Subject: Servo motors for our parcel lifts and tippers: framework tender

Dear design office,

We run the national post's sorting centres. Our lifts and container tippers start and stop all day, and their old drives are worn out. We need an AC servo motor with a holding brake and an absolute encoder, 3,000 a year. We award on price and aim for €1,300 each.

It must give 5 kW: 15.9 N m at 3,000 rpm without a break, 47.7 N m at peak, and 6,000 rpm at most. Rotor inertia may not exceed 25 kg cm². With the power off, the brake must hold the rated torque. Position must be absolute, to 20 bits a turn or better, with turns counted on the amplifier's battery.

The gearboxes stay. They take a 130 mm square flange with a 110 h7 pilot, 3 mm high, four M8 bolts on a 145 mm circle, and a plain 28 h6 shaft with 50 mm usable. Their oil reaches the shaft. The shaft's tip sees 980 N sideways and 490 N along the axis. Bearings should last 12,000 hours at a mean of 1,500 rpm.

The amplifiers and cables stay too: 200 V three-phase, 24 V for the brake, serial encoder. The power plug is a four-pin MIL-DTL-5015 shell 22. Brake and encoder have two-pin and ten-pin compact bayonet plugs.

Motors stand side by side at 145 mm pitch. Behind the flange we have 340 mm, and above the shaft's axis 125 mm without plugs. One fitter with a sling changes a motor, so keep it under 23 kg.

The halls reach 40 °C, paper lint clogs fans, and the machines are hosed down. We therefore need a motor without a fan, rated IP67 apart from the shaft's passage, to IEC 60034. Our workshops must be able to change the brake or the encoder without drawing the rotor.

Regards,
Drives procurement, Sorting Centres

The designer's answer:

## What the lifts ask of the motor

Two load cases size the structure: 47.7 N m at peak, and 980 N at the shaft's tip together with 490 N along it. The bearing centres lie 70 mm behind the tip and 198 mm apart. The front bearing therefore carries 980 × 268/198 = 1,326 N, and the rear one 346 N.

The inertia limit shapes the rotor, the 340 mm limit shapes the winding, and the workshop rule decides the order of parts along the shaft.

## Choosing the layout

| Question | Taken | Alternative | Why it loses |
|---|---|---|---|
| Rotor | 62.6 mm across, 162 mm long | √2 wider, half as long, for equal torque | The active part's inertia doubles from 16 to 32 kg cm²; the limit is 25 |
| Winding | one coil on each of 12 teeth | coils spread over several slots | Ends stand about 30 mm out instead of 11.5, which uses up the spare length, and insertion is slow, which hurts the price |
| Brake | behind the rear bearing | between flange and stator | The rotor must come out to reach it |
| Frame | extrusion | casting | 1° of draft over 190 mm takes 3.3 mm from a wall of about 5 |
| Encoder | unit with its own bearings | disc on the motor's shaft | Warming by 80 K shifts shaft against housing by about 0.2 mm, in a reading gap of 1.7, and the workshop would have to centre the disc |

## Torque from a slim rotor

Eight poles face twelve teeth in a 64 mm bore. The running gap is 0.7 mm a side. Rated torque asks for 15.9/(2π × 0.032² × 0.162) = 15 kPa of shear at the bore, which is moderate for a motor without a fan.

Each coil has 34 turns of 1.5 mm wire, with four coils of a phase in parallel. At 27 A a wire carries 6.75 A, or 3.8 A/mm². The twelve coils lose about 12 × 6.75² × 0.173 Ω = 95 W when hot. I estimate 17 N m at 27 A and 48 N m at 81 A; both are to be tested.

Such coils can't be wound neatly through 3 mm slot mouths. The lamination is therefore a chain of twelve teeth on 0.55 mm hinges. It is opened straight, wound by machine with a 10 mm lane for the nozzle, and rolled up.

The pull between magnets and teeth repeats every 360/24 = 15°. Three rotor blocks are therefore turned 5° from one to the next. One core with three keyways serves all three positions.

At 6,000 rpm a 33 g magnet pulls outward with about 370 N. Over its 1,052 mm² bond that is 0.35 MPa, and an aramid band backs up the bond.

## Shaft and bearings

The front bearing is a 6206, held both ways. When the gearbox pulls the shaft forward, the rear bearing's 100 N washer adds to the 490 N. With 19.5 kN of rated capacity and an equivalent load of 0.56 × 1,326 + 1.7 × 590 = 1,750 N, it lasts about 1,400 million turns, or 15,000 h at 1,500 rpm. A narrower 6006, with 13.8 kN, would reach about 5,500 h and miss the target. The rear 6205 slides against a 100 N wave washer, so heat can't load the pair. An O-ring in its aluminium seat resists creep.

In the circlip groove beside the front bearing, 28.6 mm across, bending is 980 N × 62 mm, or 26 MPa before the notch's effect. Peak torque adds 11 MPa in the 28 mm end. Even a notch factor of 4 brings the bending only to 104 MPa, and C45 bears about 250 in reversal.

The seal's lip runs at 9.4 m/s at top speed. It is FKM, with its spring side toward the gearbox oil.

## Holding a load with the power off

Six springs of 171 N press a lined disc between armature and plate. Two faces at a mean radius of 42.3 mm hold 2 × 1,026 × 0.0423 × 0.28 = 24 N m. The rated torque still holds at a friction of 0.183. The 24 V coil takes 24²/22.4 = 26 W when cold and opens a gap of 0.2 mm. Shims reset the gap when wear brings it to 0.35 mm.

Oil would take more than half of the linings' friction, so the yoke is also a bulkhead. A V-ring on the shaft runs against the yoke's front, its lip at 11 m/s at top speed. Behind the leads' window a flat FKM ring, clamped between rear bracket and brake cover, grips the yoke's rim. Sealant under the heads of the yoke's three screws closes their holes.

## Keeping position

The code disc has 256 periods. Dividing each by 16,384 gives 22 bits. A magnet on the spindle's end counts turns on the battery. An Oldham coupling with sprung tongues drives the spindle without backlash.

## Heat, water and the frame

The stator is shrunk into the frame with 0.18 mm of interference. The frame is heated to 200 °C, which opens its bore by 0.5 mm. Shrinking distorts the frame, so both registers are finished afterwards, true to the stator's bore. Cooling grooves lie above and below, because the neighbours stand only 15 mm from the sides.

O-rings seal the round joints and the receptacles. Flat gaskets seal the connector box and the encoder cover, where bare metal feet set the squeeze and carry the earth.

## Pieces at 3,000 a year

| Pieces | Material | Process and what it asks |
|---|---|---|
| Frame | 6063-T6 | extruded, bored; constant section |
| Front and rear brackets, brake cover | A356 | gravity die-cast, turned; chills or risers at the thick ears |
| Seal holder, connector box, encoder base and cover | A380 | pressure die-cast; thin walls, draft |
| Laminations (463) | M270-35A | stamped as a hinged chain |
| Bobbins; coupling | PPS-GF40 | moulded; coupling tongues milled |
| Slot liners | PET laminate | die-cut, creased |
| Shaft | C45 | turned, seal track hardened, ground |
| Rotor cores | sintered steel | pressed, sintered, bore ground |
| Stator pins, balance rings, spacers, spindle | stainless 303 | turned |
| Brake yoke | S235 | turned, milled, zinc-plated |
| Armature, brake plate | S235 | cut from plate or sheet, ground |
| Brake disc; hub | stainless 304; C45 | cut; turned; both broached |
| Brake linings | resin-bonded compound | hot-pressed, faced |
| Brake springs | spring steel | coiled |
| Code disc's hub | 6061-T6 | turned |
| Encoder board | FR4 | etched, populated |
| Gaskets | NBR | die-cut |

Bearings, seals, magnets, code disc, receptacles and screws are bought.

## Leads

Three 4 mm² leads run from the power receptacle through a window in the rear bracket to the coils. The fourth goes to an earth screw. Crimped contacts click into the receptacles, and the leads have enough slack for the box to stand on edge beside its pad. The encoder's leads fold once, so its cover lifts off before the plug is drawn.

## Building and servicing

The wound stator goes into the hot frame along two pins. The rotor is fitted to the front bracket and enters from the front, followed by the rear bracket. Brake, brake cover and encoder then stack up from behind. A workshop removes them in reverse and leaves the rotor in place. After an encoder change, its angle to the poles must be stored again. A brake change takes a new flat ring and fresh sealant.

## Check against the brief

- **Rated and peak torque:** to be tested. The peak estimate of 48 N m leaves almost no margin. If the test falls short, stack and rotor must grow into the 34.5 mm still free in length.
- **6,000 rpm:** missed until we know that the amplifiers can weaken the field. At 17 N m for 27 A the winding makes about 230 V between lines there, and the supply has 200 V. The buyer must tell us whether the present ones can, and what rated and peak current they give; if they can't, the coils need fewer turns of thicker wire before release, and 15.9 N m then takes more than 27 A and 47.7 N m more than 81 A. The turns are to be worked out from the amplifiers' currents; the model doesn't have such coils yet.
- **Inertia:** met, about 19 kg cm² (cores 7.4, magnets 6.6, shaft 2.7, the rest about 2.4).
- **Brake:** met by calculation down to a friction of 0.19, with the gap worn to 0.35 mm and the springs down to 993 N; oily linings are to be tested. At a friction of 0.1, common once linings are oiled, they hold only 2 × 993 × 0.0423 × 0.1 = 8.4 N m and a load could fall, so the brake is sealed off from oil that comes along the shaft or through the leads' window. How dry that keeps the linings is to be tested. The braked shaft can rock about 0.4°.
- **Encoder:** 22 bits by design; accuracy is to be tested. The reading chip's pin numbers must be checked before boards are ordered.
- **Gearbox and plug interfaces:** met at the gearbox, with a 130 mm flange, pilot 110 h7 × 3, four 9 mm holes on 145 mm and a plain shaft 28 h6 × 50. The receptacles are drawn as 22-22 and CMV1; the buyer must confirm that the cables' plugs match.
- **Existing amplifiers:** to be tested, above all the encoder's serial exchange with them, and that they stop the drive and set the brake when it breaks off. The buyer must first name the protocol.
- **Shaft loads and bearing life:** loads and fatigue life met by calculation, about 15,000 h against 12,000. The sealed-in grease may fail sooner in a hot motor; its life is to be worked out from the bearings' temperatures in the heat test.
- **Space:** met, with 305.5 of 340 mm behind the flange, 112 of 125 mm above the axis and 130 mm across at 145 mm pitch.
- **Mass:** met, about 20 kg of 23.
- **40 °C without a fan, IEC 60034:** to be tested. The iron's loss, which adds to the coils' 95 W, and the frame's temperature must be worked out beforehand. The encoder board may reach 95 °C. The winding has no temperature sensor, and the stator's grip ends at a frame temperature of 150 °C. Under a coat of lint it could overheat unseen and start a fire, so a temperature switch on the encoder board turns off the line driver and breaks off the serial exchange, at which the amplifier must stop the drive and set the brake. Its limit is to be set in a heat test with the motor covered and the winding's own temperature measured.
- **IP67:** to be tested. The connector box's rim is only 2.5 mm wide at its narrowest; if it leaks there, it must be widened.
- **Brake and encoder service:** met.
- **€1,300:** not costed. The extruded frame, cast housings, machine-wound chain and single core type serve it.

design.py (build123d, millimetres) builds the pieces and their assembly, and ends with product, the parts list, where each made piece names the folder of its shop programs. Its other words: bodies: what moves as one, the first standing still; joins: how the copies of a body hold; joints: a tree, each at 0 in the pose drawn; after: joints that move first; stops: copies that meet at the end of a range; springs: their two ends; cables: drawn only; order: each copy with the way it comes from, and how far; show: about six seconds of the product at work; stands: false if it is held, hung or bolted down; mounted: what a wall, door or bench holds; in_place: wound, tied or threaded where it sits; carries: the load of its use; yearly: how many are made in a year; spec: the ratings, loads, sizes and flows of such a product; drives: what moves each axis; tools: tool points with their payload. Part 1 of 3:

FILE: design.py
"""Low-inertia AC servo motor: 5 kW, 15.9 N m at 3000 rpm, 130 mm flange, holding brake, absolute encoder.

Pieces on the motor's axis are built along z, which runs from the shaft toward the encoder, with y up.
A name that ends in _Z is a distance behind the flange's mounting face.
"""

import functools
import math

from build123d import *


# ---- Castings and fasteners
STOCK, CHILL_STOCK = 0.5, 1.3  # left for machining on pressure and on gravity die castings
DRAFT, CORE_DRAFT = 1, 2
SHUT_DRAFT = 4  # where one half of a die shuts on the other
GATE_W, GATE_T = 70, 11  # feeds a gravity die casting from its underside, and is milled off
ROOT_R, FLOOR_R = 1.5, 2.2  # inside corners of the castings
LEAD = 0.5  # lead-in of bores and spigots
EDGE_BREAK = 0.3  # on cut edges that a hand meets
CAP_HEAD = {2.5: (4.5, 2), 3: (5.5, 2.5), 4: (7, 3), 5: (8.5, 4)}  # ISO 4762: head, key
BUTTON_HEAD = {4: (7.6, 2.2, 2.5), 5: (9.5, 2.75, 3)}  # ISO 7380: head, height, key
LOCK_WASHER = {2.5: (5.1, 1.2, 0.6), 3: (5.6, 1, 1), 5: (8.8, 1.6, 1.6)}  # DIN 127 B for M2.5, else DIN 7980: outside, width, thickness
EARTH_WASHER = (9.2, 1.8, 1.2)  # DIN 127 B
PITCH = {2.5: 0.45, 3: 0.5, 4: 0.7, 5: 0.8}
CLEAR = {2.5: 2.9, 3: 3.4, 4: 4.5, 5: 5.5}
GASKET_T, GASKET_GAP = 1, 0.8  # flat gaskets of 50 Shore A, as cut and as squeezed; a bare foot under each screw sets the gap and carries the earth

# ---- Outline of the body
SIDE, FLAT_W, RELIEF_R, EDGE_R = 130, 86, 8.5, 2
FRAME_Z, REAR_Z, COVER_Z = 18, 208, 246.5
ENCODER_Z, END_Z = 270.5, 305.5
FRONT_TIE_AT, REAR_TIE_AT = (-34, 59.5), (36.5, 59)  # bracket screws: in one ear of each side in front, in the other ear behind
TIE_D, TIE_TAP = 5, 15
DOWEL_D, DOWEL_L, DOWEL_DEEP = 4, 12, 7  # clocks each bracket on the frame, and the brake cover on the rear bracket
DOWEL_CHAMFER = 0.1  # of its diameter
DOWEL_TIGHT, DOWEL_PLAY = 0.02, 0.05  # a dowel's two reamed holes, under and over its size
REGISTER_D, REGISTER_DEEP = 121, 7  # bore for the spigot of the next casting
SPIGOT_D, COVER_SPIGOT_D, SPIGOT_L = 120.95, 120.9, 6
ORING_ID, ORING_CORD = 118, 1.5
GLAND_D, GLAND_W, GLAND_FROM = 118.6, 2, 1.5  # O-ring groove, from the joint face

# ---- Frame
FRAME_L = REAR_Z - FRAME_Z
GROOVE_W, GROOVE_FIRST, GROOVE_PITCH = 4.2, 9.5, 6
GROOVE_DEEP = (1.2, 2.4, 4, 6)
FRAME_ID, LAND_X = 118.5, 54  # the bore as extruded, with a land on each side; what is left of it is the stator's stop
REGISTER_STOCK = 0.25  # the stator swells the frame, so its registers are finished, true to the stator's bore, after the shrink fit
STATOR_PIN_R, STATOR_PIN_L, STATOR_NOTCH = 57.8, 175, 4.1  # a long pin in each land guides the stack from the bore's mouth, and keys every sheet

# ---- Front bracket: flange 130, pilot 110 h7, four holes for M8 on PCD 145
FLANGE_T, FLANGE_D, FLANGE_R = 12, 166, 4
PILOT_D, PILOT_H = 110, 3
PILOT_RELIEF_W, PILOT_RELIEF_DEEP = 2.5, 0.2  # turned into the mounting face at the pilot's root
BOLT_PCD, BOLT_D = 145, 9
JACK_D = 5  # two tapped holes for jacking the bracket off the frame
NOTCH_W, NOTCH_DEEP = 13, 8
RECESS_D, RECESS_Z = 89.4, 5.2
FRONT_BEARING = (30, 62, 16, 40)  # 6206: bore, outside, width, inner ring's rim
FRONT_BEARING_Z, FRONT_SEAT_D = 7, 61.98  # the seat is N7
FRONT_STOP_D, FRONT_BOSS_D, FRONT_BOSS_Z = 54, 71, 26
FRONT_WALL, ROOM_R = 4.5, 57
RIB_T, FRONT_RIB_Z, HOLDER_BOSS_Z, SCREW_BOSS_D = 3.5, 17, 21, 10

# ---- Seal holder and seal
HOLDER_D, HOLDER_PCD, HOLDER_SCREW, HOLDER_TAP = 88, 76, 4, 10.5
HOLDER_GAP = 0.2  # under the holder's face: its nose clamps the outer ring of any bearing, which may be 0.12 under width
HOLDER_Z = RECESS_Z - HOLDER_GAP
HOLDER_T = HOLDER_Z + PILOT_H
HOLDER_NOTCH_W, HOLDER_NOTCH_DEEP = 11.5, 5
POCKET_R, POCKET_RIB, POCKET_ANGLE, POCKET_DEEP, POCKET_SLOPE, POCKET_BLEND = (26, 41.5), 3.5, 28, 4.5, 2, 1
SEAL_D, SEAL_W, SEAL_SEAT, SEAL_STOP_D = 45, 7, 7.3, 42
HOLDER_NOSE_ID = 55
HOLDER_ORING_ID, HOLDER_GLAND_W, HOLDER_GLAND_DEEP = 65, 2.1, 1  # its groove is cast

# ---- Stator: a chain of 12 hinged teeth, one coil on each
STACK_Z, LAYERS, SHEET_T = 38, 463, 0.35
STACK_L = LAYERS * SHEET_T
STATOR_SEAT_D, STATOR_D, STATOR_BORE = 120, 120.18, 64  # shrunk into the frame at 200 C; the grip lasts to a frame of 150 C
TEETH, TOOTH_W, TOOTH_FROM, TOOTH_TO = 12, 9, 34.8, 52
SLOT_MOUTH, MOUTH_R, SLOT_R = 3, 33.3, 0.5
HINGE_WEB, HINGE_HOLE_D = 0.55, 1.8  # opened out straight, the teeth stand 31 apart, which leaves the winder's nozzle a lane of 10 between full coils
CUT_W = 0.01  # the yoke is sheared between the teeth without scrap, so that its faces touch; drawn apart
LINER_T, LINER_R, LINER_CUFF, LINER_PLAY = 0.25, 0.3, 3, 0.1  # the cuff stands out at each end of the stack
FLAP_ENDS = (44, 38)  # along the tooth: the liner's two flaps overlap, and shut each coil side off from the next phase and the slot's mouth
SADDLE_R, BOBBIN_PLAY = 2.2, 0.05
SADDLE_H = LINER_CUFF + SADDLE_R + LINER_T
COIL_FROM, COIL_TO = TOOTH_FROM + LINER_T, TOOTH_TO - LINER_T
COIL_BUILD, COIL_KNEE = 6, 42.6  # four layers of wire, 1.6 over its enamel, lie 5.8 thick; inward of the knee the slot narrows
CHEEK_T, INNER_CHEEK, OUTER_CHEEK = 1.5, (16.5, 10), (26.5, 12.5)  # width, height
BOBBIN_R = CHEEK_T / 2  # inside corners; the liners' folds and the wire's round clear them

# ---- Rotor: 8 poles, three blocks
POLES, BLOCKS, BLOCK_L = 8, 3, 54
SKEW = 5  # from block to block, a third of the 15 degrees from detent to detent: cogging falls from 4.4 N m, peak to peak, to under 0.1
CORE_KEYWAYS = (3 * 360 / POLES - SKEW, 0, 5 * 360 / POLES + SKEW)  # each block is keyed by another of them
CORE_KEY_W, CORE_KEY_L, CORE_KEY_DEEP, CORE_KEY_HUB, CORE_KEY_PLAY = 5, 50, 3, 2.3, 0.05  # DIN 6885 A
CORE_BORE, CORE_FLAT, CORE_D = 35, 26, 57.8
MAGNET_L, MAGNET_W, MAGNET_T, CROWN_R, MAGNET_PLAY = 53.7, 19.6, 5, 20, 0.3
WRAP_T = 0.3
RING_D, RING_T = 59, 4
ROTOR_END_Z = STACK_Z + BLOCKS * BLOCK_L

# ---- Shaft: end 28 h6 x 50
SHAFT_D, SHAFT_OUT, SHAFT_USE, SHAFT_CHAMFER = 28, 55, 50, 1
FRONT_CENTRE, REAR_CENTRE = (2.5, 5, 6), (4, 8.5, 9)  # DIN 332 A: pilot, cone, depth
K5 = 0.01  # bearing seats, over their nominal size
COLLAR_D, CORE_SEAT_D, REAR_SHOULDER_D, NECK_D, HUB_SEAT_D = 38, 35.04, 31, 24.5, 19.98
UNDERCUT_W, UNDERCUT_DEEP = 2, 0.2  # at each ground shoulder
FRONT_CLIP = dict(t=1.5, groove=28.6, slot=1.6, lug=5, back=3.5, gap=4.2)  # DIN 471 30 x 1.5
HUB_CLIP = dict(t=1.2, groove=19, slot=1.3, lug=4, back=2.6, gap=3.6)  # DIN 471 20 x 1.2
KEY_W, KEY_L, KEY_DEEP, KEY_HUB = 6, 14, 3.5, 2.8  # DIN 6885 A
SHAFT_END_Z = 264

# ---- Rear bracket; its depths count from its joint with the frame
REAR_L = COVER_Z - REAR_Z
REAR_NOTCH_Z, REAR_NOTCH_W = 237, 11
PAD_X, PAD_TOP = -13, 69
REAR_BEARING = (25, 52, 15, 33.6)  # 6205
CREEP_GLAND_D = 54.5  # an O-ring in the seat keeps the sliding outer ring from creeping when the bracket is hot
STACK_STOP_D, STACK_STOP_GAP = 119.5, SHEET_T  # the spigot's nose is the stack's rear stop
WAVE_OD, WAVE_ID, WAVE_T, WAVE_H = 51.6, 43.5, 0.6, 2.4  # free height 4.8, 100 N
WEB_FROM, WEB_TO, WEB_RELIEF, WEB_HOLE_D = 15, 18, 0.5, 38
REAR_BOSS_D, REAR_BOSS_OUT, REAR_RIB, BRAKE_BOSS = 61, 2.5, 9.5, 8
REAR_BEARING_Z = REAR_Z + WEB_FROM - WAVE_H - REAR_BEARING[2]
CREEP_RING_Z = REAR_BEARING_Z + REAR_BEARING[2] / 2
WINDOW_X, WINDOW_Z, WINDOW_FLOOR, WINDOW_R = (-31, 6), (4, 29), 46, 4  # way of the leads
EARTH_AT, EARTH_FACE, EARTH_SCREW, LUG_ANGLE = (-27, 27), 11, 5, 30

# ---- Brake: 6 springs of 171 N on two faces of 42.3 mm mean radius hold 24 N m at a friction of 0.28, and the rated 16 at 0.185
YOKE_Z = REAR_Z + WEB_TO
BRAKE_SEAT_D, BRAKE_SEAT_DEEP, BRAKE_SEAT_ID = 112, 3, 88
YOKE_D, YOKE_ID, YOKE_L, YOKE_RECESS = 111.9, 27, 22.5, 4.5
V_RING_L, LIP_FACE_D, LIP_FACE_DEEP = 6, 38, 0.6  # backed by the rear bearing's inner ring, its lip runs in a recess of the yoke's front
YOKE_SEAL_ID, YOKE_SEAL_OD, YOKE_SEAL_T = 111.5, 120.5, 1.2  # as cut; the brake cover's spigot squeezes it to 1
COIL_ROOM, COIL_ROOM_DEEP, POTTING_T = (61, 91), 16.5, 0.5
BRAKE_PCD, MOUNT_ANGLE, GUIDE_ANGLE = 101, 30, 90
MOUNT_SCREW, MOUNT_NOTCH = 5, 10
SPRINGS, SPRING_D, SPRING_WIRE, SPRING_COILS, SPRING_FREE = 6, 8, 1.6, 7, 22.9
SPRING_POCKET_D, SPRING_POCKET_DEEP = 8.4, 18
LEAD_HOLE_D, LEAD_HOLE_ANGLE, LEAD_HOLE_Z = 4, 105, 9
AIR_GAP, SHIM_T = 0.2, 0.5  # the gap is set within 0.05, and set again when it has worn to 0.35, by shims on each spacer
BRAKE_PLATE_D, ARMATURE_T, ARMATURE_ID, PLATE_T, PLATE_ID = 111, 5.8, 43, 2.8, 54
DISC_D, DISC_T, LINING_ID, LINING_T = 91, 1.8, 78, 1
SPACER_D, SPACER_PLAY, SPACER_LEAD, GUIDE_SCREW, GUIDE_TAP = 8, 0.1, 0.3, 4, 9
SPACER_L = AIR_GAP + ARMATURE_T + DISC_T + 2 * LINING_T - SHIM_T
SPRING_L = SPRING_POCKET_DEEP + AIR_GAP
ARMATURE_Z = YOKE_Z + YOKE_L + AIR_GAP
DISC_Z = ARMATURE_Z + ARMATURE_T + LINING_T
PLATE_Z = YOKE_Z + YOKE_L + SPACER_L + SHIM_T
HUB_Z, HUB_L, HUB_D, HUB_BORE, HUB_LEAD = 245, 15, 41, 20, 0.8
DISC_SQUARE, DISC_CORNER_R, HUB_AF = 32, 2, 31.94  # with the spacers' play, the braked shaft rocks 0.4 degrees

# ---- Brake cover; its depths count from its joint with the rear bracket
COVER_L, COVER_ROOM, CROWN_D, CROWN_H = 20, 17.5, 120, 1.5  # the back is raised over the brake
COVER_INSET = 0.7  # it carries on the rear bracket's taper
COVER_TIE_AT, COVER_TAP = (-36.5, 56.5), 11.5
COVER_DOWEL = (-60, -29)
ENCODER_PAD = ENCODER_Z - COVER_Z

# ---- Encoder and its Oldham coupling
SLOT_W, SLOT_LEAD = 4, 0.8  # in shaft and spindle
TONGUE_H, TONGUE_L, TONGUE_STOCK, TONGUE_LEAD = 4, 17, 0.2, 0.4
TONGUE_W, TONGUE_SLIT = 4.06, 2.2  # each tongue is two leaves, which the slot bends 0.03: they press with 25 N, slide under 8 N, and take up heat and wear
TONGUE_NECK, TONGUE_NECK_H = 3.8, 2.8  # the leaves bear by their tips only
COUPLING_D, COUPLING_T, COUPLING_PLAY = 19, 2.6, 0.2
BASE_D, BASE_T, BASE_SEAT_D, BASE_SPIGOT_D, BASE_SPIGOT_L = 71, 4, 30, 29.96, 5.5  # the spigot enters before the tongue does
BASE_ROOM_D, BASE_ROOM_H, BASE_BOSS_D, BASE_STOP_D, BASE_STOP = 23, 2.2, 22, 14, 3.5
BASE_PCD, BASE_SCREW = 63, 3
SMALL_DOWEL_D, SMALL_DOWEL_L = 3, 8
BASE_DOWEL, BASE_DOWEL_DEEP = (0, -BASE_PCD / 2), 4.5  # the encoder goes on one way only
ENCODER_BEARING, BOND_GAP = (8, 16, 5, 10.6), 0.03  # 688; all four rings are bonded
PRELOAD_GAP = 0.5  # between the two bearings: while the bond sets, a weight on the disc's hub draws their inner rings together
BASE_BOSS_H = BASE_STOP + 2 * ENCODER_BEARING[2] + PRELOAD_GAP
POST_PCD, POST_D, POST_H, POST_SCREW, POST_TAP = 49, 6, 20.6, 2.5, 5.5  # the read head stands 1.7 off the disc
BOARD_DOWEL_ANGLES, BOARD_DOWEL_DEEP = (0, 195), 5  # on two more posts: they locate the board, one way only
SPINDLE_Z = SHAFT_END_Z + COUPLING_T + 2 * COUPLING_PLAY
SPINDLE_HEAD_D, SPINDLE_HEAD_L, SPINDLE_COLLAR_D, SPINDLE_L = 19, 5.2, 10.4, 21.5
CODE_HUB_Z = ENCODER_Z + BASE_BOSS_H
CODE_HUB_BORE, CODE_HUB_D, CODE_HUB_NOSE, CODE_HUB_T = ENCODER_BEARING[0], 17, 1, 2
CODE_DISC_D, CODE_DISC_ID, CODE_DISC_T, TRACK_R = 26, 11.6, 1, 10.7
CENTRING_PLAY = 0.2  # on its hub: the track is centred on the turning spindle to 0.005, under a microscope, before the adhesive is cured
TURN_MAGNET_D, TURN_MAGNET_T, TURN_POCKET_D = 6, 2, 6.1
BOARD_D, BOARD_T, BOARD_HOLE = 56, 1.6, 2.7
SWITCH_SIZE, SWITCH_AT = (2.9, 2.8, 1.2), (14, -8)  # temperature switch, SOT-23-6
BOARD_Z = ENCODER_Z + POST_H
SOCKET_SIZE, SOCKET_Y, PLUG_SIZE, PLUG_IN = (10.8, 4.2, 4.2), 16, (8.8, 5.7, 3), 3.2  # JST GH, 6 ways
CAP_Z = ENCODER_Z + GASKET_GAP
CAP_L = END_Z - CAP_Z
CAP_AF, CAP_CORNER_D, CAP_FLANGE_T, CAP_PCD, CAP_SCREW, CAP_TAP, CAP_BOSS_H = 90, 104, 4, 92, 4, 6.3, 2.4
CAP_FOOT_D = 8
CAP_D, CAP_ID, CAP_WALL, CAP_R = 79, 73.5, 2.5, 4
CAP_PAD_W, CAP_PAD_TOP, CAP_PAD_FROM, SIGNAL_Z = 26, 44, 8, 293.5

# ---- Connector box, built upright about the power receptacle's axis
BOX_W, BOX_H = 60, 20
BOX_L, BOX_WALL = 43, 3
POWER_X, POWER_Z = 11.5, 229  # the receptacle, right of the motor's axis and behind the flange face
BOX_X, BOX_FRONT = -PAD_X - POWER_X, REAR_Z - POWER_Z
BOX_FOOT_T, BOX_RECESS, BOX_SCREW, BOX_TAP, BOX_FOOT_D = 4, 8, 3, 7, 7
BOX_SCREWS = [(BOX_X + side * (BOX_W - BOX_RECESS) / 2, BOX_FRONT + y) for y in (BOX_RECESS / 2, REAR_L - BOX_RECESS / 2) for side in (-1, 1)]
WING_OUT, WING_W, WING_Y, WING_LOW, WING_HIGH = 14, 22.5, -1.75, 5, 14.5
BOX_ROOM, BOX_ROOM_R, BOX_ARMS, BOX_BOSS = (39, 33, -1.5), 8, (54.5, 10), 7
BOX_LEVEL = SIDE / 2 + PAD_TOP + GASKET_GAP
BRAKE_SOCKET_X = 33.5
# Receptacles: flange, its thickness, hole pitch, screw, rear barrel, panel hole, O-ring. The flange is screwed down on bare metal
POWER_SOCKET = dict(flange=41.3, t=3, pitch=31.8, screw=3, tap=7, barrel=31.8, hole=32.5, ring=33)  # MIL-DTL-5015 shell 22, 1 3/8-18 UNEF
SMALL_SOCKET = dict(flange=21, t=2.5, pitch=15.5, screw=2.5, tap=5.7, barrel=12, hole=13, ring=14)  # CMV1 bayonet receptacle
SOCKET_GLAND_DEEP, SOCKET_GLAND_PLAY, POWER_BARREL_L = 1.15, 0.4, 8
POWER_PINS, POWER_TAIL, SMALL_TAIL, BRAKE_PINS = 10, 14, 6, 5


def polar(r, angle):
    return r * math.cos(math.radians(angle)), r * math.sin(math.radians(angle))


def around(point, count, start=0):
    """A point repeated evenly about the axis."""
    r, angle = math.hypot(*point), math.degrees(math.atan2(point[1], point[0]))
    return [polar(r, angle + start + 360 * k / count) for k in range(count)]


def circle_of(pcd, count, start):
    return around((pcd / 2, 0), count, start)


def square_of(pitch, x=0, y=0):
    return [(x + a * pitch / 2, y + b * pitch / 2) for a, b in ((1, 1), (-1, 1), (-1, -1), (1, -1))]


def taper(length, angle=DRAFT):
    return length * math.tan(math.radians(angle))


FRONT_TIES = around(FRONT_TIE_AT, 4)
REAR_TIES = around(REAR_TIE_AT, 4)
FRONT_DOWEL, REAR_DOWEL = REAR_TIES[0], FRONT_TIES[2]
STATOR_PINS = around((STATOR_PIN_R, 0), 2)
COVER_TIES = around(COVER_TIE_AT, 4)
BOLT_HOLES = circle_of(BOLT_PCD, 4, 45)
JACK_HOLES = REAR_TIES[1::2]
HOLDER_SCREWS = circle_of(HOLDER_PCD, 4, 45)
MOUNTS = circle_of(BRAKE_PCD, 3, MOUNT_ANGLE)
GUIDES = circle_of(BRAKE_PCD, 3, GUIDE_ANGLE)
SPRING_SEATS = circle_of(BRAKE_PCD, SPRINGS, 0)
BASE_SCREWS = circle_of(BASE_PCD, 3, 90)
POSTS = circle_of(POST_PCD, 3, 30)
BOARD_DOWELS = [polar(POST_PCD / 2, angle) for angle in BOARD_DOWEL_ANGLES]
BLOCK_MIDDLES = [STACK_Z + (k + 0.5) * BLOCK_L for k in range(BLOCKS)]
CAP_SCREWS = circle_of(CAP_PCD, 4, 45)
PAD_SCREWS = [(-x - POWER_X, y - BOX_FRONT) for x, y in BOX_SCREWS]
POWER_SCREWS = square_of(POWER_SOCKET["pitch"])
BRAKE_SOCKET_SCREWS = square_of(SMALL_SOCKET["pitch"], BRAKE_SOCKET_X, WING_Y)
SIGNAL_SCREWS = square_of(SMALL_SOCKET["pitch"], 0, SIGNAL_Z - CAP_Z)


# ---- Sketches that several pieces share
def polygon(corners, plane=Plane.XY):
    """Corners are (x, y), or (x, y, radius) where they are rounded."""
    with BuildSketch(plane) as sketch:
        area = sum(a[0] * b[1] - b[0] * a[1] for a, b in zip(corners, corners[1:] + corners[:1]))
        Polygon(*[c[:2] for c in (corners if area > 0 else corners[::-1])], align=None)
        for x, y, *radius in corners:
            if radius:
                fillet(sketch.vertices().sort_by_distance((x, y, 0))[0], radius[0])
    return sketch.sketch


def section(corners):
    """Half a section about z, from corners (r, z)."""
    return polygon(corners, Plane.XZ)


def ring(inside, outside, z0, z1, lead=0):
    """Half the section of a ring, with a lead-in on all four edges."""
    a, b = inside / 2, outside / 2
    if not lead:
        return section([(a, z0), (b, z0), (b, z1), (a, z1)])
    return section([(a, z0 + lead), (a + lead, z0), (b - lead, z0), (b, z0 + lead), (b, z1 - lead), (b - lead, z1), (a + lead, z1), (a, z1 - lead)])


def outline_corners(inset=0):
    """The body's section: a square whose corners are relieved for the mounting screws."""
    half, flat = SIDE / 2 - inset, FLAT_W / 2 - inset
    corners, quarter = [], [(half, flat, EDGE_R), (flat, flat, RELIEF_R + inset), (flat, half, EDGE_R)]
    for _ in range(4):
        corners += quarter
        quarter = [(-y, x, r) for x, y, r in quarter]
    return corners


def notches(places, width, z, radial=False):
    """U-shaped notches round the places, open to the nearest side or along the radius."""
    with BuildSketch(Plane.XY.offset(z)) as sketch:
        for x, y in places:
            angle = math.degrees(math.atan2(y, x))
            with Locations(Location((x, y), angle if radial else 90 * round(angle / 90))):
                with Locations((width, 0)):
                    SlotCenterToCenter(2 * width, width)
    return sketch.sketch


def discs(places, d, z=0, plane=Plane.XY):
    with BuildSketch(plane.offset(z)) as sketch:
        with Locations(*places):
            Circle(d / 2)
    return sketch.sketch


def cut_square(side, corner_d, radius, z=0):
    """A square whose corners are cut off on a circle."""
    with BuildSketch(Plane.XY.offset(z)) as sketch:
        Rectangle(side, side)
        Circle(corner_d / 2, mode=Mode.INTERSECT)
        fillet(sketch.vertices(), radius)
    return sketch.sketch


def spigot(face, way, d=SPIGOT_D):
    """The turned spigot on a joint face, from its tip to the face; way is the side on which it stands."""
    r, tip = d / 2, face + way * SPIGOT_L
    return [(r - LEAD, tip), (r, tip - way * LEAD), (r, face)]


def gland(face, way):
    return ring(GLAND_D, REGISTER_D, *sorted((face + way * GLAND_FROM, face + way * (GLAND_FROM + GLAND_W))))


def register(face, way):
    """The bore for a spigot, from its mouth, with a 20 degree lead-in for the O-ring."""
    r = REGISTER_D / 2
    return [(r + taper(1, 20), face), (r, face + way), (r, face + way * REGISTER_DEEP)]


TOP = Plane(origin=(0, 0, 0), x_dir=(-1, 0, 0), z_dir=(0, 1, 0))  # looking down on the motor


def gate_flat(inset=0):
    """Where the underside is milled to take off the gate."""
    return inset + taper(GATE_T) - SIDE / 2


def from_top(places):
    return [(-x, z) for x, z in places]


# ---- Frame
def frame_corners():
    """The extruded section, with eight cooling grooves above and eight below."""
    half, corners = SIDE / 2, outline_corners()
    middles = [(GROOVE_FIRST + k * GROOVE_PITCH, deep) for k, deep in enumerate(GROOVE_DEEP)]
    grooves = []
    for x, deep in middles[::-1] + [(-x, deep) for x, deep in middles]:
        right, left, floor_r = x + GROOVE_W / 2, x - GROOVE_W / 2, min(deep - 0.5, 1.5)
        grooves += [(right, half, 0.4), (right, half - deep, floor_r), (left, half - deep, floor_r), (left, half, 0.4)]
    upper = corners[:3] + grooves + corners[3:6]
    return upper + [(-x, -y, r) for x, y, r in upper]


FRAME_FRONT_BORE = register(0, 1) + [(LAND_X - 1, REGISTER_DEEP)]
FRAME_REAR_BORE = register(FRAME_L, -1) + [(STATOR_SEAT_D / 2, FRAME_L - REGISTER_DEEP - 1), (STATOR_SEAT_D / 2, STACK_Z - FRAME_Z), (LAND_X - 1, STACK_Z - FRAME_Z)]


def bored(contour):
    """All that lies between a contour and the axis."""
    return section([(0, contour[0][1]), *contour, (0, contour[-1][1])])


def frame_bore():
    with BuildSketch() as sketch:
        Circle(FRAME_ID / 2)
        Rectangle(2 * LAND_X, SIDE, mode=Mode.INTERSECT)
    return sketch.sketch


def make_frame():
    with BuildPart() as frame:
        extrude(polygon(frame_corners()), FRAME_L)
        extrude(frame_bore(), FRAME_L, mode=Mode.SUBTRACT)
        for contour in (FRAME_FRONT_BORE, FRAME_REAR_BORE):
            revolve(bored(contour), Axis.Z, mode=Mode.SUBTRACT)
        extrude(discs(FRONT_TIES, TIE_D), TIE_TAP, mode=Mode.SUBTRACT)
        extrude(discs(REAR_TIES, TIE_D, FRAME_L), -TIE_TAP, mode=Mode.SUBTRACT)
        extrude(discs([FRONT_DOWEL], DOWEL_D - DOWEL_TIGHT), DOWEL_DEEP, mode=Mode.SUBTRACT)
        extrude(discs([REAR_DOWEL], DOWEL_D - DOWEL_TIGHT, FRAME_L), -DOWEL_DEEP, mode=Mode.SUBTRACT)
        extrude(discs(STATOR_PINS, DOWEL_D + DOWEL_PLAY), STACK_Z - FRAME_Z, mode=Mode.SUBTRACT)
    return frame.part


# ---- Front bracket
FRONT_SEAT_Z = FRONT_BEARING_Z + FRONT_BEARING[2]
FRONT_FACE = [(RECESS_D / 2 - 3, -PILOT_H), (PILOT_D / 2 - LEAD, -PILOT_H), (PILOT_D / 2, LEAD - PILOT_H), (PILOT_D / 2, PILOT_RELIEF_DEEP),
              (PILOT_D / 2 + LEAD, PILOT_RELIEF_DEEP), (PILOT_D / 2 + PILOT_RELIEF_W, 0), (FLANGE_D / 2 + 1, 0)]
FRONT_BORE = [(RECESS_D / 2 + EDGE_BREAK, -PILOT_H), (RECESS_D / 2, EDGE_BREAK - PILOT_H), (RECESS_D / 2, RECESS_Z), (FRONT_SEAT_D / 2 + LEAD, RECESS_Z),
              (FRONT_SEAT_D / 2, RECESS_Z + LEAD), (FRONT_SEAT_D / 2, FRONT_SEAT_Z), (FRONT_STOP_D / 2 - 1, FRONT_SEAT_Z)]
FRONT_JOINT = [(ROOM_R - 1, FRAME_Z + SPIGOT_L), *spigot(FRAME_Z, 1), (FLANGE_D / 2, FRAME_Z)]


def faced(contour, z):
    """All that lies between a contour and the level z beyond it."""
    return section([(contour[0][0], z), *contour, (contour[-1][0], z)])


def front_room():
    """The ribbed room for the front coil ends."""
    floor, trench, top = RECESS_Z + FRONT_WALL, RECESS_D / 2 + FRONT_WALL, FRONT_BOSS_Z + 1
    with BuildPart() as room:
        revolve(section([(FRONT_BOSS_D / 2, top), (FRONT_BOSS_D / 2 + 0.7, floor, FLOOR_R), (trench - 0.3, floor, FLOOR_R), (trench, FRONT_WALL, FLOOR_R),
                         (ROOM_R - 0.7, FRONT_WALL, FLOOR_R), (ROOM_R + 0.2, top)]), Axis.Z)
        extrude(discs(HOLDER_SCREWS, SCREW_BOSS_D + 1), HOLDER_BOSS_Z, taper=CORE_DRAFT, mode=Mode.SUBTRACT)
        fillet(room.edges(Select.NEW), ROOT_R)
        with BuildSketch():
            with PolarLocations((FRONT_BOSS_D / 2 + ROOM_R) / 2, 8, 22.5):
                Rectangle(ROOM_R - FRONT_BOSS_D / 2 + 4, RIB_T + 0.5)
        extrude(amount=FRONT_RIB_Z, taper=CORE_DRAFT, mode=Mode.SUBTRACT)
        fillet(room.edges(Select.NEW), ROOT_R)
    return room.part


@functools.cache
def front_bracket_casting():
    nose, tip = -PILOT_H - CHILL_STOCK, FRAME_Z + SPIGOT_L + CHILL_STOCK
    pilot, lip, seat, recess = PILOT_D / 2 + CHILL_STOCK, SPIGOT_D / 2 + CHILL_STOCK, FRONT_BEARING[1] / 2 - CHILL_STOCK, RECESS_D / 2 - CHILL_STOCK
    with BuildPart() as casting:
        extrude(cut_square(SIDE, FLANGE_D, FLANGE_R, FLANGE_T), -FLANGE_T - CHILL_STOCK, taper=DRAFT)
        extrude(polygon(outline_corners(), Plane.XY.offset(FLANGE_T)), FRAME_Z - FLANGE_T + CHILL_STOCK, taper=DRAFT)
        revolve(section([(0, nose), (pilot, nose), (pilot + 0.2, 0), (lip + 0.2, FLANGE_T), (lip, tip), (ROOM_R - 5, tip), (ROOM_R - 5, FRONT_BOSS_Z), (0, FRONT_BOSS_Z)]), Axis.Z)
        add(front_room(), mode=Mode.SUBTRACT)
        revolve(bored([(recess + 0.1, nose), (recess - 0.2, RECESS_Z - CHILL_STOCK, 0.8), (seat + 0.2, RECESS_Z - CHILL_STOCK), (seat - 0.3, FRONT_SEAT_Z - CHILL_STOCK, 0.8),
                       (FRONT_STOP_D / 2 + 0.1, FRONT_SEAT_Z - CHILL_STOCK), (FRONT_STOP_D / 2 - 0.1, FRONT_BOSS_Z)]), Axis.Z, mode=Mode.SUBTRACT)
        extrude(notches(FRONT_TIES, NOTCH_W, -CHILL_STOCK), NOTCH_DEEP + CHILL_STOCK, taper=CORE_DRAFT, mode=Mode.SUBTRACT)
    return casting.part


def flange_edge():
    """The outline of the mounting face, with its notches."""
    inset = taper(FLANGE_T)
    with BuildSketch() as sketch:
        add(cut_square(SIDE - 2 * inset, FLANGE_D - 2 * inset, FLANGE_R - inset))
        add(notches(FRONT_TIES, NOTCH_W - 2 * taper(CHILL_STOCK, CORE_DRAFT), 0), mode=Mode.SUBTRACT)
    return sketch.wire()


def make_front_bracket():
    with BuildPart() as bracket:
        add(front_bracket_casting())
        split(bisect_by=TOP.offset(gate_flat()))
        revolve(faced(FRONT_FACE, -PILOT_H - 2), Axis.Z, mode=Mode.SUBTRACT)
        chamfer(bracket.faces().filter_by(Plane.XY).sort_by_distance((*BOLT_HOLES[0], 0))[0].outer_wire().edges(), EDGE_BREAK)
        revolve(bored(FRONT_BORE), Axis.Z, mode=Mode.SUBTRACT)
        revolve(faced(FRONT_JOINT, FRONT_BOSS_Z + 2), Axis.Z, mode=Mode.SUBTRACT)
        revolve(gland(FRAME_Z, 1), Axis.Z, mode=Mode.SUBTRACT)
        for places, d in ((BOLT_HOLES, BOLT_D), (JACK_HOLES, JACK_D), (FRONT_TIES, CLEAR[TIE_D])):
            extrude(discs(places, d), FRAME_Z, mode=Mode.SUBTRACT)
        extrude(discs(HOLDER_SCREWS, HOLDER_SCREW, RECESS_Z), HOLDER_TAP, mode=Mode.SUBTRACT)
        for places, d, z, way in ((BOLT_HOLES, BOLT_D, 0, 1), (BOLT_HOLES, BOLT_D, FLANGE_T, -1), (JACK_HOLES, JACK_D, 0, 1),
                                  (FRONT_TIES, CLEAR[TIE_D], NOTCH_DEEP, 1), (HOLDER_SCREWS, HOLDER_SCREW, RECESS_Z, 1)):
            extrude(discs(places, d + 2 * EDGE_BREAK, z), way * LEAD, taper=45, mode=Mode.SUBTRACT)
        extrude(discs([FRONT_DOWEL], DOWEL_D + DOWEL_PLAY, FRAME_Z), -DOWEL_DEEP, mode=Mode.SUBTRACT)
    return bracket.part


# ---- Seal holder; z = 0 is the face toward the bracket
HOLDER_NOSE = FRONT_BEARING_Z - HOLDER_Z
HOLDER_NOSE_R = FRONT_SEAT_D / 2 - 0.02
HOLDER_BACK = [(HOLDER_NOSE_ID / 2 - 1, HOLDER_NOSE), (HOLDER_NOSE_R - LEAD, HOLDER_NOSE), (HOLDER_NOSE_R, HOLDER_NOSE - LEAD), (HOLDER_NOSE_R, 0), (HOLDER_D / 2 + 1, 0)]
HOLDER_BORE = [(SEAL_D / 2 + taper(0.8, 20), -HOLDER_T), (SEAL_D / 2, 0.8 - HOLDER_T), (SEAL_D / 2, SEAL_SEAT - HOLDER_T), (SEAL_STOP_D / 2 - 1, SEAL_SEAT - HOLDER_T)]


def holder_pocket(side, inset, z, radius):
    """One of the two pockets between a pair of screws; a rib parts them."""
    rib = POCKET_RIB / 2 + inset
    near, far = POCKET_R[0] + inset, POCKET_R[1] - inset
    slant = [polar(r, POCKET_ANGLE - math.degrees(math.asin(inset / r))) for r in (far, near)]
    corners = [(near, rib), (far, rib), *slant]
    return polygon([(x, side * y, radius) for x, y in corners], Plane.XY.offset(z))


def holder_gland():
    inner, outer = [(HOLDER_ORING_ID + ORING_CORD + side * HOLDER_GLAND_W) / 2 for side in (-1, 1)]
    with BuildPart() as groove:
        revolve(section([(inner - 0.1, STOCK), (inner, -HOLDER_GLAND_DEEP, 0.5), (outer, -HOLDER_GLAND_DEEP, 0.5), (outer + 0.1, STOCK)]), Axis.Z)
    return groove.part


@functools.cache
def seal_holder_casting():
    rim, seat = HOLDER_D / 2, SEAL_D / 2 - STOCK
    with BuildPart() as pair:
        for side in (1, -1):
            loft([holder_pocket(side, 0, -HOLDER_T, 2), holder_pocket(side, POCKET_SLOPE, POCKET_DEEP - HOLDER_T, 1.2)], ruled=True)
        fillet(pair.edges().group_by(Axis.Z)[-1], 1)
    with BuildPart() as casting:
        revolve(section([(seat + 0.1, -HOLDER_T), (rim - 0.2, -HOLDER_T, 0.8), (rim, STOCK), (HOLDER_NOSE_R + STOCK + 0.1, STOCK), (HOLDER_NOSE_R + STOCK, HOLDER_NOSE + STOCK),
                         (HOLDER_NOSE_ID / 2 + 0.1, HOLDER_NOSE + STOCK), (HOLDER_NOSE_ID / 2, STOCK, 0.8), (SEAL_STOP_D / 2 - 0.05, STOCK),
                         (SEAL_STOP_D / 2 + 0.05, SEAL_SEAT - HOLDER_T - STOCK), (seat - 0.2, SEAL_SEAT - HOLDER_T - STOCK)]), Axis.Z)
        with PolarLocations(0, 4):
            add(pair.part, mode=Mode.SUBTRACT)
        mouths = casting.faces().sort_by(Axis.Z)[0].inner_wires().sort_by(SortBy.LENGTH)[:-1]
        fillet([edge for mouth in mouths for edge in mouth.edges()], POCKET_BLEND)
        add(holder_gland(), mode=Mode.SUBTRACT)
        extrude(notches(HOLDER_SCREWS, HOLDER_NOTCH_W, -HOLDER_T, radial=True), HOLDER_NOTCH_DEEP, taper=4 * CORE_DRAFT, mode=Mode.SUBTRACT)
        extrude(discs(HOLDER_SCREWS, CLEAR[HOLDER_SCREW] + 0.2, HOLDER_NOTCH_DEEP - HOLDER_T), HOLDER_T, taper=CORE_DRAFT, mode=Mode.SUBTRACT)
    return casting.part


def make_seal_holder():
    with BuildPart() as holder:
        add(seal_holder_casting())
        revolve(faced(HOLDER_BACK, HOLDER_NOSE + 1), Axis.Z, mode=Mode.SUBTRACT)
        revolve(bored(HOLDER_BORE), Axis.Z, mode=Mode.SUBTRACT)
    return holder.part


def make_oil_seal():
    """Its air side lies on z = 0; the open side with the garter spring faces the driven machine's oil. Lip and case are drawn unsqueezed."""
    r, h, w = FRONT_BEARING[0] / 2, (SEAL_D - FRONT_BEARING[0]) / 2, SEAL_W
    case = [(0.93, 0), (1.015, 0.1), (1.015, 0.9), (0.93, 1), (0.76, 1), (0.72, 0.95), (0.72, 0.28)]
    lip = [(0.3, 0.28), (0.25, 0.42), (0.3, 0.56), (0.3, 0.76), (0.36, 0.8), (0.36, 0.88), (0.3, 0.95), (0.23, 0.95), (-0.05, 0.72), (0.205, 0.28), (0.22, 0)]
    with BuildPart() as seal:
        revolve(section([(r + a * h, b * w) for a, b in case] + [(r + a * w, b * w) for a, b in lip]), Axis.Z)
        revolve(discs([(r + 0.34 * w, 0.66 * w)], 0.14 * w, plane=Plane.XZ), Axis.Z)
    return seal.part


# ---- Stator
HALF_PITCH = 180 / TEETH


def slot_corners():
    """One slot about +x, from one side of its mouth round to the other."""
    def off_tooth(x, y):
        angle = math.radians(HALF_PITCH)
        return x * math.cos(angle) + y * math.sin(angle), x * math.sin(angle) - y * math.cos(angle)

    side = [(MOUTH_R, SLOT_MOUTH / 2), off_tooth(TOOTH_FROM, TOOTH_W / 2), off_tooth(TOOTH_TO, TOOTH_W / 2)]
    return side + [(TOOTH_TO / math.cos(math.radians(HALF_PITCH)), 0)] + [(x, -y) for x, y in side[::-1]]


def slot_punch():
    corners = [(*c, SLOT_R) if k in (2, 4) else c for k, c in enumerate(slot_corners())]
    return [(STATOR_BORE / 2 - 1, SLOT_MOUTH / 2), *corners, (STATOR_BORE / 2 - 1, -SLOT_MOUTH / 2)]


HINGE_R = STATOR_D / 2 - HINGE_WEB - HINGE_HOLE_D / 2
JOINT_ANGLES = [HALF_PITCH + 360 * k / TEETH for k in range(TEETH)]
HINGES = [polar(HINGE_R, angle) for angle in JOINT_ANGLES]  # each cut ends in a hole, behind which a web of the rim is the hinge; the first hole is open, and parts the ring


def make_lamination():
    """A chain of twelve teeth. It is stamped round, opened out to be wound, and rolled up again."""
    slot, keyways, seam = polygon(slot_punch()), notches(STATOR_PINS, STATOR_NOTCH, 0), notches(HINGES[:1], HINGE_HOLE_D, 0, radial=True)
    with BuildPart() as lamination:
        with BuildSketch():
            Circle(STATOR_D / 2)
            Circle(STATOR_BORE / 2, mode=Mode.SUBTRACT)
            with PolarLocations(0, TEETH, HALF_PITCH):
                add(slot, mode=Mode.SUBTRACT)
            add(keyways, mode=Mode.SUBTRACT)
            with Locations(*HINGES):
                Circle(HINGE_HOLE_D / 2, mode=Mode.SUBTRACT)
            add(seam, mode=Mode.SUBTRACT)
            with PolarLocations(HINGE_R, TEETH, HALF_PITCH):
                Rectangle(HINGE_R - TOOTH_TO, CUT_W, align=(Align.MAX, Align.CENTER), mode=Mode.SUBTRACT)
        extrude(amount=SHEET_T)
    return lamination.part


def make_stator_pin():
    return make_dowel(DOWEL_D, STATOR_PIN_L)


def slot_middle(x, films):
    """Beside a tooth that lies along x: the middle of the slot, less the room of so many films."""
    return taper(x, HALF_PITCH) - LINER_PLAY - films * (LINER_T + 0.03)


def liner_corners(inset=0):
    """The liner's outside, or so far inside it, from the end of its inner flap over the tooth's tip, its flank and the yoke to the end of its outer flap."""
    def flap(x, films):
        return x, slot_middle(x, films) - inset / math.cos(math.radians(HALF_PITCH))

    tip, yoke, flank = TOOTH_FROM + inset, TOOTH_TO - inset, TOOTH_W / 2 + inset
    folds = [flap(tip, 1), (tip, flank), (yoke, flank), flap(yoke, 0)]
    inner, outer = [x + polar(inset, HALF_PITCH)[1] for x in FLAP_ENDS]
    return [flap(inner, 1), *[(x, y, LINER_R + LINER_T - inset) for x, y in folds], flap(outer, 0)]


def make_slot_liner():
    """Wraps one side of a coil; its flaps are folded shut after winding. z = 0 is the middle of the stack."""
    with BuildPart() as liner:
        extrude(polygon(liner_corners() + liner_corners(LINER_T)[::-1]), STACK_L / 2 + LINER_CUFF, both=True)
    return liner.part


SADDLE_W = TOOTH_W - 2 * BOBBIN_PLAY
CHEEK_X = (TOOTH_FROM - BOBBIN_PLAY - CHEEK_T / 2, TOOTH_TO + BOBBIN_PLAY + CHEEK_T / 2)


def bobbin_core():
    """The hollow under the saddle, open to the tooth."""
    inner, outer = CHEEK_X
    with BuildPart() as core:
        with BuildSketch():
            with Locations(((inner + outer) / 2, 0)):
                RectangleRounded(outer - inner - 2 * CHEEK_T, SADDLE_W - 2 * CHEEK_T - 0.6, 1)
        extrude(amount=SADDLE_H - CHEEK_T - 0.5, taper=CORE_DRAFT)
        fillet(core.edges().group_by(Axis.Z)[-1], BOBBIN_R)
    return core.part


def make_bobbin():
    """Half a bobbin: it sits on the end of a tooth that lies along x, between the cuffs of two liners."""
    (inner, outer), half = CHEEK_X, SADDLE_W / 2
    top = half - taper(SADDLE_H)
    with BuildPart() as bobbin:
        extrude(polygon([(-half, 0), (half, 0), (top, SADDLE_H, SADDLE_R), (-top, SADDLE_H, SADDLE_R)], Plane.YZ.offset(inner)), outer - inner)
        for x, (width, height) in zip(CHEEK_X, (INNER_CHEEK, OUTER_CHEEK)):
            with BuildSketch():
                with Locations((x, 0)):
                    RectangleRounded(CHEEK_T, width, 0.5)
            extrude(amount=height, taper=DRAFT / 2)
            fillet(bobbin.edges(Select.NEW).filter_by(lambda edge: edge.center().Z > 0), BOBBIN_R)
        add(bobbin_core(), mode=Mode.SUBTRACT)
    return bobbin.part


def coil_build(x):
    """How thick the winding lies at x along the tooth."""
    return min(COIL_BUILD, slot_middle(x, 2) - TOOTH_W / 2 - LINER_T)


def make_coil():
    """34 turns of one 1.5 mm wire, laid on the opened tooth in layers of 10, 9, 9 and 6, drawn as their bundle; z = 0 is the middle of the stack.

    The liner has room for 37. With the four coils of a phase in parallel and the magnets at 100 C they give 17 N m at 27 A, and 48 at 81 A.
    """
    def turn(x, build):
        with BuildSketch(Plane.YZ.offset(x)) as sketch:
            RectangleRounded(TOOTH_W + 2 * (LINER_T + build), STACK_L + 2 * (SADDLE_H + build), SADDLE_R + LINER_T + build)
        return sketch.sketch

    with BuildPart() as coil:
        loft([turn(x, coil_build(x)) for x in (COIL_FROM, COIL_KNEE, COIL_TO)], ruled=True)
        extrude(turn(COIL_FROM, 0), COIL_TO - COIL_FROM, mode=Mode.SUBTRACT)
        chamfer([edge for face in coil.faces().filter_by(Plane.YZ) for edge in face.edges()], LINER_R)
    return coil.part


# ---- Rotor
# Ground seats: diameter, from, to, and the end at which a shoulder stands
SEATS = [(FRONT_BEARING[0] + K5, SHAFT_USE - SHAFT_OUT + 1.5, FRONT_SEAT_Z, 1), (CORE_SEAT_D, STACK_Z - RING_T, ROTOR_END_Z + RING_T, -1),
         (REAR_BEARING[0] + K5, REAR_BEARING_Z, REAR_BEARING_Z + REAR_BEARING[2], -1), (HUB_SEAT_D, HUB_Z, SHAFT_END_Z, -1)]
UNDERCUTS = [(d - 2 * UNDERCUT_DEEP, *((z1 - UNDERCUT_W, z1) if end > 0 else (z0, z0 + UNDERCUT_W))) for d, z0, z1, end in SEATS]
CLIP_GROOVES = [(FRONT_CLIP["groove"], FRONT_BEARING_Z - FRONT_CLIP["slot"], FRONT_BEARING_Z), (HUB_CLIP["groove"], HUB_Z + HUB_L, HUB_Z + HUB_L + HUB_CLIP["slot"])]
KEY_Z = HUB_Z + HUB_L / 2


def shaft_contour(grind=0):
    """From the tip to the encoder's end; grind is the stock on the ground diameters."""
    end, (seal, core, rear, hub) = SHAFT_D / 2 + grind, [d / 2 + grind for d, *_ in SEATS]
    (_, seal_from, seal_to, _), (_, core_from, core_to, _), (_, rear_from, rear_to, _), _ = SEATS
    return [(end - SHAFT_CHAMFER, -SHAFT_OUT), (end, SHAFT_CHAMFER - SHAFT_OUT), (end, SHAFT_USE - SHAFT_OUT), (seal, seal_from), (seal, seal_to),
            (COLLAR_D / 2, seal_to), (COLLAR_D / 2, core_from), (core, core_from), (core, core_to), (core - LEAD, core_to + 1), (REAR_SHOULDER_D / 2, core_to + 1),
            (REAR_SHOULDER_D / 2, rear_from), (rear, rear_from), (rear, rear_to), (NECK_D / 2, rear_to + 1), (NECK_D / 2, HUB_Z), (hub, HUB_Z),
            (hub, SHAFT_END_Z - LEAD), (hub - LEAD, SHAFT_END_Z)]


def centre_hole(z, way, pilot, cone, deep):
    return section([(0, z), (cone / 2, z), (pilot / 2, z + way * taper(cone - pilot, 60) / 2), (pilot / 2, z + way * (deep - 0.3 * pilot)), (0, z + way * deep)])


def coupling_slot(z, way, deep, plane):
    """The section of a slot for the coupling's tongue, with its chamfered mouth at z."""
    side = [(SLOT_W / 2 + SLOT_LEAD, z), (SLOT_W / 2, z + way * SLOT_LEAD), (SLOT_W / 2, z + way * deep)]
    return polygon(side + [(-x, z) for x, z in side[::-1]], plane)


def make_shaft():
    with BuildPart() as shaft:
        revolve(bored(shaft_contour()), Axis.Z)
        for d, z0, z1 in UNDERCUTS + CLIP_GROOVES:
            revolve(ring(d, COLLAR_D + 2, z0, z1), Axis.Z, mode=Mode.SUBTRACT)
        revolve(centre_hole(-SHAFT_OUT, 1, *FRONT_CENTRE), Axis.Z, mode=Mode.SUBTRACT)
        revolve(centre_hole(SHAFT_END_Z, -1, *REAR_CENTRE), Axis.Z, mode=Mode.SUBTRACT)
        with BuildSketch(TOP.offset(HUB_BORE / 2 - KEY_DEEP)):  # keyway for the brake hub
            with Locations((0, KEY_Z)):
                SlotOverall(KEY_L, KEY_W, rotation=90)
        extrude(amount=KEY_W, mode=Mode.SUBTRACT)
        with BuildSketch(TOP.offset(CORE_BORE / 2 - CORE_KEY_DEEP)):  # keyways for the rotor's blocks
            with Locations(*[(0, z) for z in BLOCK_MIDDLES]):
                SlotOverall(CORE_KEY_L, CORE_KEY_W, rotation=90)
        extrude(amount=CORE_KEY_W, mode=Mode.SUBTRACT)
        extrude(coupling_slot(SHAFT_END_Z, -1, TONGUE_H + COUPLING_PLAY, Plane.YZ), HUB_BORE, both=True, mode=Mode.SUBTRACT)
    return shaft.part


def core_outline():
    """Eight flats for the magnets, with a rib between each two that locates them."""
    with BuildSketch() as sketch:
        Circle(CORE_D / 2)
        with PolarLocations(CORE_FLAT + MAGNET_T, POLES):
            Rectangle(2 * MAGNET_T, MAGNET_W + MAGNET_PLAY, mode=Mode.SUBTRACT)
    return sketch.sketch


def core_keyways():
    with BuildSketch() as sketch:
        with Locations(*[Rot(0, 0, angle) for angle in CORE_KEYWAYS]):
            RectangleRounded(CORE_BORE / 2 + CORE_KEY_HUB, CORE_KEY_W + CORE_KEY_PLAY, 0.25, align=(Align.MIN, Align.CENTER))
    return sketch.sketch


def chamfered_bore(d, z0, z1):
    return [(d / 2 + LEAD, z0), (d / 2, z0 + LEAD), (d / 2, z1 - LEAD), (d / 2 + LEAD, z1)]


def make_rotor_core():
    with BuildPart() as core:
        extrude(core_outline(), BLOCK_L)
        extrude(core_keyways(), BLOCK_L, mode=Mode.SUBTRACT)
        revolve(bored(chamfered_bore(CORE_BORE, 0, BLOCK_L)), Axis.Z, mode=Mode.SUBTRACT)
    return core.part


def make_magnet():
    with BuildPart() as magnet:
        with BuildSketch():
            with Locations((CORE_FLAT + MAGNET_T - CROWN_R, 0)):
                Circle(CROWN_R)
            with Locations((CORE_FLAT + MAGNET_T, 0)):
                Rectangle(2 * MAGNET_T, MAGNET_W, mode=Mode.INTERSECT)
        extrude(amount=MAGNET_L / 2, both=True)
    return magnet.part


def make_magnet_wrap():
    """The band of one block runs over each crown and straight across to the next."""
    def over_crowns(r):
        reach = CORE_FLAT + MAGNET_T - CROWN_R + r / math.cos(math.pi / POLES)
        return polygon([(x, y, r) for x, y in around((reach, 0), POLES)])

    with BuildPart() as wrap:
        extrude(over_crowns(CROWN_R + WRAP_T), BLOCK_L / 2, both=True)
        extrude(over_crowns(CROWN_R), BLOCK_L / 2, both=True, mode=Mode.SUBTRACT)
    return wrap.part


def make_balance_ring():
    with BuildPart() as balance:
        revolve(ring(CORE_BORE, RING_D, 0, RING_T, LEAD), Axis.Z)
    return balance.part

# ---- Rear bracket
NOSE_L = REAR_Z - STACK_Z - STACK_L - STACK_STOP_GAP
REAR_JOINT = [(ROOM_R - 1, -NOSE_L), (STACK_STOP_D / 2, -NOSE_L), *spigot(0, -1), (FLANGE_D / 2 + 2, 0)]
CREEP_GLAND = [CREEP_RING_Z - REAR_Z + side * GLAND_W / 2 for side in (-1, 1)]
REAR_SEAT = [(REAR_BEARING[1] / 2 + LEAD, -REAR_BOSS_OUT), (REAR_BEARING[1] / 2, LEAD - REAR_BOSS_OUT), (REAR_BEARING[1] / 2, WEB_FROM), (WEB_HOLE_D / 2 - 1, WEB_FROM)]
REAR_BORE = register(REAR_L, -1) + [(ROOM_R, REAR_L - REGISTER_DEEP)]
BRAKE_SEAT = [(BRAKE_SEAT_D / 2 + LEAD, WEB_TO + BRAKE_SEAT_DEEP), (BRAKE_SEAT_D / 2, WEB_TO + BRAKE_SEAT_DEEP - LEAD), (BRAKE_SEAT_D / 2, WEB_TO), (BRAKE_SEAT_ID / 2 - 1, WEB_TO)]


def rear_room():
    """The ribbed room for the rear coil ends, with the bosses of the brake's screws and of the earth screw."""
    floor, top = WEB_FROM - WEB_RELIEF, -NOSE_L - CHILL_STOCK
    with BuildPart() as room:
        revolve(section([(0, top), (0, -REAR_BOSS_OUT), (REAR_BOSS_D / 2, -REAR_BOSS_OUT, 1), (REAR_BOSS_D / 2 + 0.7, floor, FLOOR_R), (ROOM_R - 0.6, floor, FLOOR_R), (ROOM_R + 0.2, top)]), Axis.Z)
        with BuildSketch(Plane.XY.offset(WEB_FROM)):
            with PolarLocations((REAR_BOSS_D / 2 + ROOM_R) / 2, 5, 180, 300):  # none under the window
                Rectangle(ROOM_R - REAR_BOSS_D / 2 + 4, RIB_T)
        extrude(amount=REAR_RIB - WEB_FROM, taper=CORE_DRAFT, mode=Mode.SUBTRACT)
        fillet(room.edges(Select.NEW), ROOT_R)
        extrude(notches(MOUNTS, SCREW_BOSS_D + 0.6, WEB_FROM, radial=True), BRAKE_BOSS - WEB_FROM, taper=CORE_DRAFT, mode=Mode.SUBTRACT)
        fillet(room.edges(Select.NEW), ROOT_R)
        with BuildSketch(Plane.XY.offset(WEB_FROM)):
            SlotCenterPoint([0.9 * v for v in EARTH_AT], EARTH_AT, SCREW_BOSS_D + 1)
        extrude(amount=EARTH_FACE - WEB_FROM, taper=CORE_DRAFT, mode=Mode.SUBTRACT)
        fillet(room.edges(Select.NEW), ROOT_R)
    return room.part


def window(top):
    """The window for the leads, from its floor up to y = top."""
    grow = taper(top - PAD_TOP, CORE_DRAFT)
    with BuildPart() as core:
        with BuildSketch(TOP.offset(top)):
            with Locations(*from_top([(sum(WINDOW_X) / 2, sum(WINDOW_Z) / 2)])):
                RectangleRounded(WINDOW_X[1] - WINDOW_X[0] + 2 * grow, WINDOW_Z[1] - WINDOW_Z[0] + 2 * grow, WINDOW_R + grow)
        extrude(amount=WINDOW_FLOOR - top, taper=CORE_DRAFT)
    return core.part


@functools.cache
def rear_bracket_casting():
    pad, left = PAD_TOP + CHILL_STOCK + taper(REAR_L), PAD_X + BOX_W / 2
    corners = outline_corners()
    corners[3:4] = [(left, SIDE / 2, ROOT_R), (left, pad, 1), (-FLAT_W / 2, pad, 1)]  # the box's pad is flush with one relief
    lip, seat, step = SPIGOT_D / 2 + CHILL_STOCK, REAR_BEARING[1] / 2 - CHILL_STOCK, WEB_TO + BRAKE_SEAT_DEEP
    with BuildPart() as casting:
        extrude(polygon(corners, Plane.XY.offset(-CHILL_STOCK)), REAR_L + 2 * CHILL_STOCK, taper=DRAFT)
        revolve(bored([(lip, -NOSE_L - CHILL_STOCK), (lip + 0.2, 0)]), Axis.Z)
        add(rear_room(), mode=Mode.SUBTRACT)
        revolve(bored([(seat + 0.2, -REAR_BOSS_OUT), (seat - 0.3, WEB_FROM - CHILL_STOCK, 0.8), (WEB_HOLE_D / 2 + 0.1, WEB_FROM - CHILL_STOCK), (WEB_HOLE_D / 2 - 0.1, WEB_TO - WEB_RELIEF),
                       (BRAKE_SEAT_ID / 2 - 0.5, WEB_TO - WEB_RELIEF), (BRAKE_SEAT_ID / 2 + 0.5, WEB_TO + CHILL_STOCK), (BRAKE_SEAT_D / 2 - CHILL_STOCK - 0.1, WEB_TO + CHILL_STOCK),
                       (BRAKE_SEAT_D / 2 - CHILL_STOCK, step), (ROOM_R + 1, step, ROOT_R), (ROOM_R + 1.4, REAR_L - REGISTER_DEEP + CHILL_STOCK),
                       (REGISTER_D / 2 - CHILL_STOCK - 0.2, REAR_L - REGISTER_DEEP + CHILL_STOCK), (REGISTER_D / 2 - CHILL_STOCK + 0.1, REAR_L + CHILL_STOCK)]), Axis.Z, mode=Mode.SUBTRACT)
        extrude(notches(REAR_TIES, REAR_NOTCH_W + 0.6, REAR_L + CHILL_STOCK), REAR_NOTCH_Z - COVER_Z - CHILL_STOCK, taper=CORE_DRAFT, mode=Mode.SUBTRACT)
        with BuildSketch(Plane.XY.offset(REAR_L + CHILL_STOCK)):  # the notches are open to the corner reliefs as well
            with PolarLocations(0, 4):
                with Locations((REAR_TIE_AT[0] + REAR_NOTCH_W, REAR_TIE_AT[1] + REAR_NOTCH_W / 2)):
                    Rectangle(2 * REAR_NOTCH_W, 2 * REAR_NOTCH_W + 0.6)
        extrude(amount=REAR_NOTCH_Z - COVER_Z - CHILL_STOCK, taper=CORE_DRAFT, mode=Mode.SUBTRACT)
        add(window(PAD_TOP + 5), mode=Mode.SUBTRACT)
    return casting.part


def make_rear_bracket():
    with BuildPart() as bracket:
        add(rear_bracket_casting())
        split(bisect_by=TOP.offset(gate_flat()))
        revolve(faced(REAR_JOINT, -NOSE_L - 2), Axis.Z, mode=Mode.SUBTRACT)
        revolve(gland(0, -1), Axis.Z, mode=Mode.SUBTRACT)
        split(bisect_by=Plane.XY.offset(REAR_L), keep=Keep.BOTTOM)
        split(bisect_by=TOP.offset(PAD_TOP), keep=Keep.BOTTOM)
        for contour in (REAR_SEAT, REAR_BORE, BRAKE_SEAT):
            revolve(bored(contour), Axis.Z, mode=Mode.SUBTRACT)
        revolve(ring(REAR_BEARING[1] - 1, CREEP_GLAND_D, *CREEP_GLAND), Axis.Z, mode=Mode.SUBTRACT)
        extrude(discs(REAR_TIES, CLEAR[TIE_D]), REAR_L, mode=Mode.SUBTRACT)
        extrude(discs([COVER_DOWEL], DOWEL_D - DOWEL_TIGHT, REAR_L), -DOWEL_DEEP, mode=Mode.SUBTRACT)
        extrude(discs(MOUNTS, MOUNT_SCREW), WEB_TO, mode=Mode.SUBTRACT)
        extrude(discs([EARTH_AT], EARTH_SCREW), WEB_TO, mode=Mode.SUBTRACT)
        extrude(discs(COVER_TIES, TIE_D, REAR_L), -COVER_TAP, mode=Mode.SUBTRACT)
        extrude(discs([REAR_DOWEL], DOWEL_D + DOWEL_PLAY), DOWEL_DEEP, mode=Mode.SUBTRACT)
        extrude(discs(from_top(PAD_SCREWS), BOX_SCREW, PAD_TOP, TOP), -BOX_TAP, mode=Mode.SUBTRACT)
    return bracket.part


# ---- Brake
HUB_RECESS = [(ARMATURE_ID / 2 + LEAD, YOKE_L), (ARMATURE_ID / 2, YOKE_L - LEAD), (ARMATURE_ID / 2, YOKE_L - YOKE_RECESS), (YOKE_ID / 2 - 0.5, YOKE_L - YOKE_RECESS)]
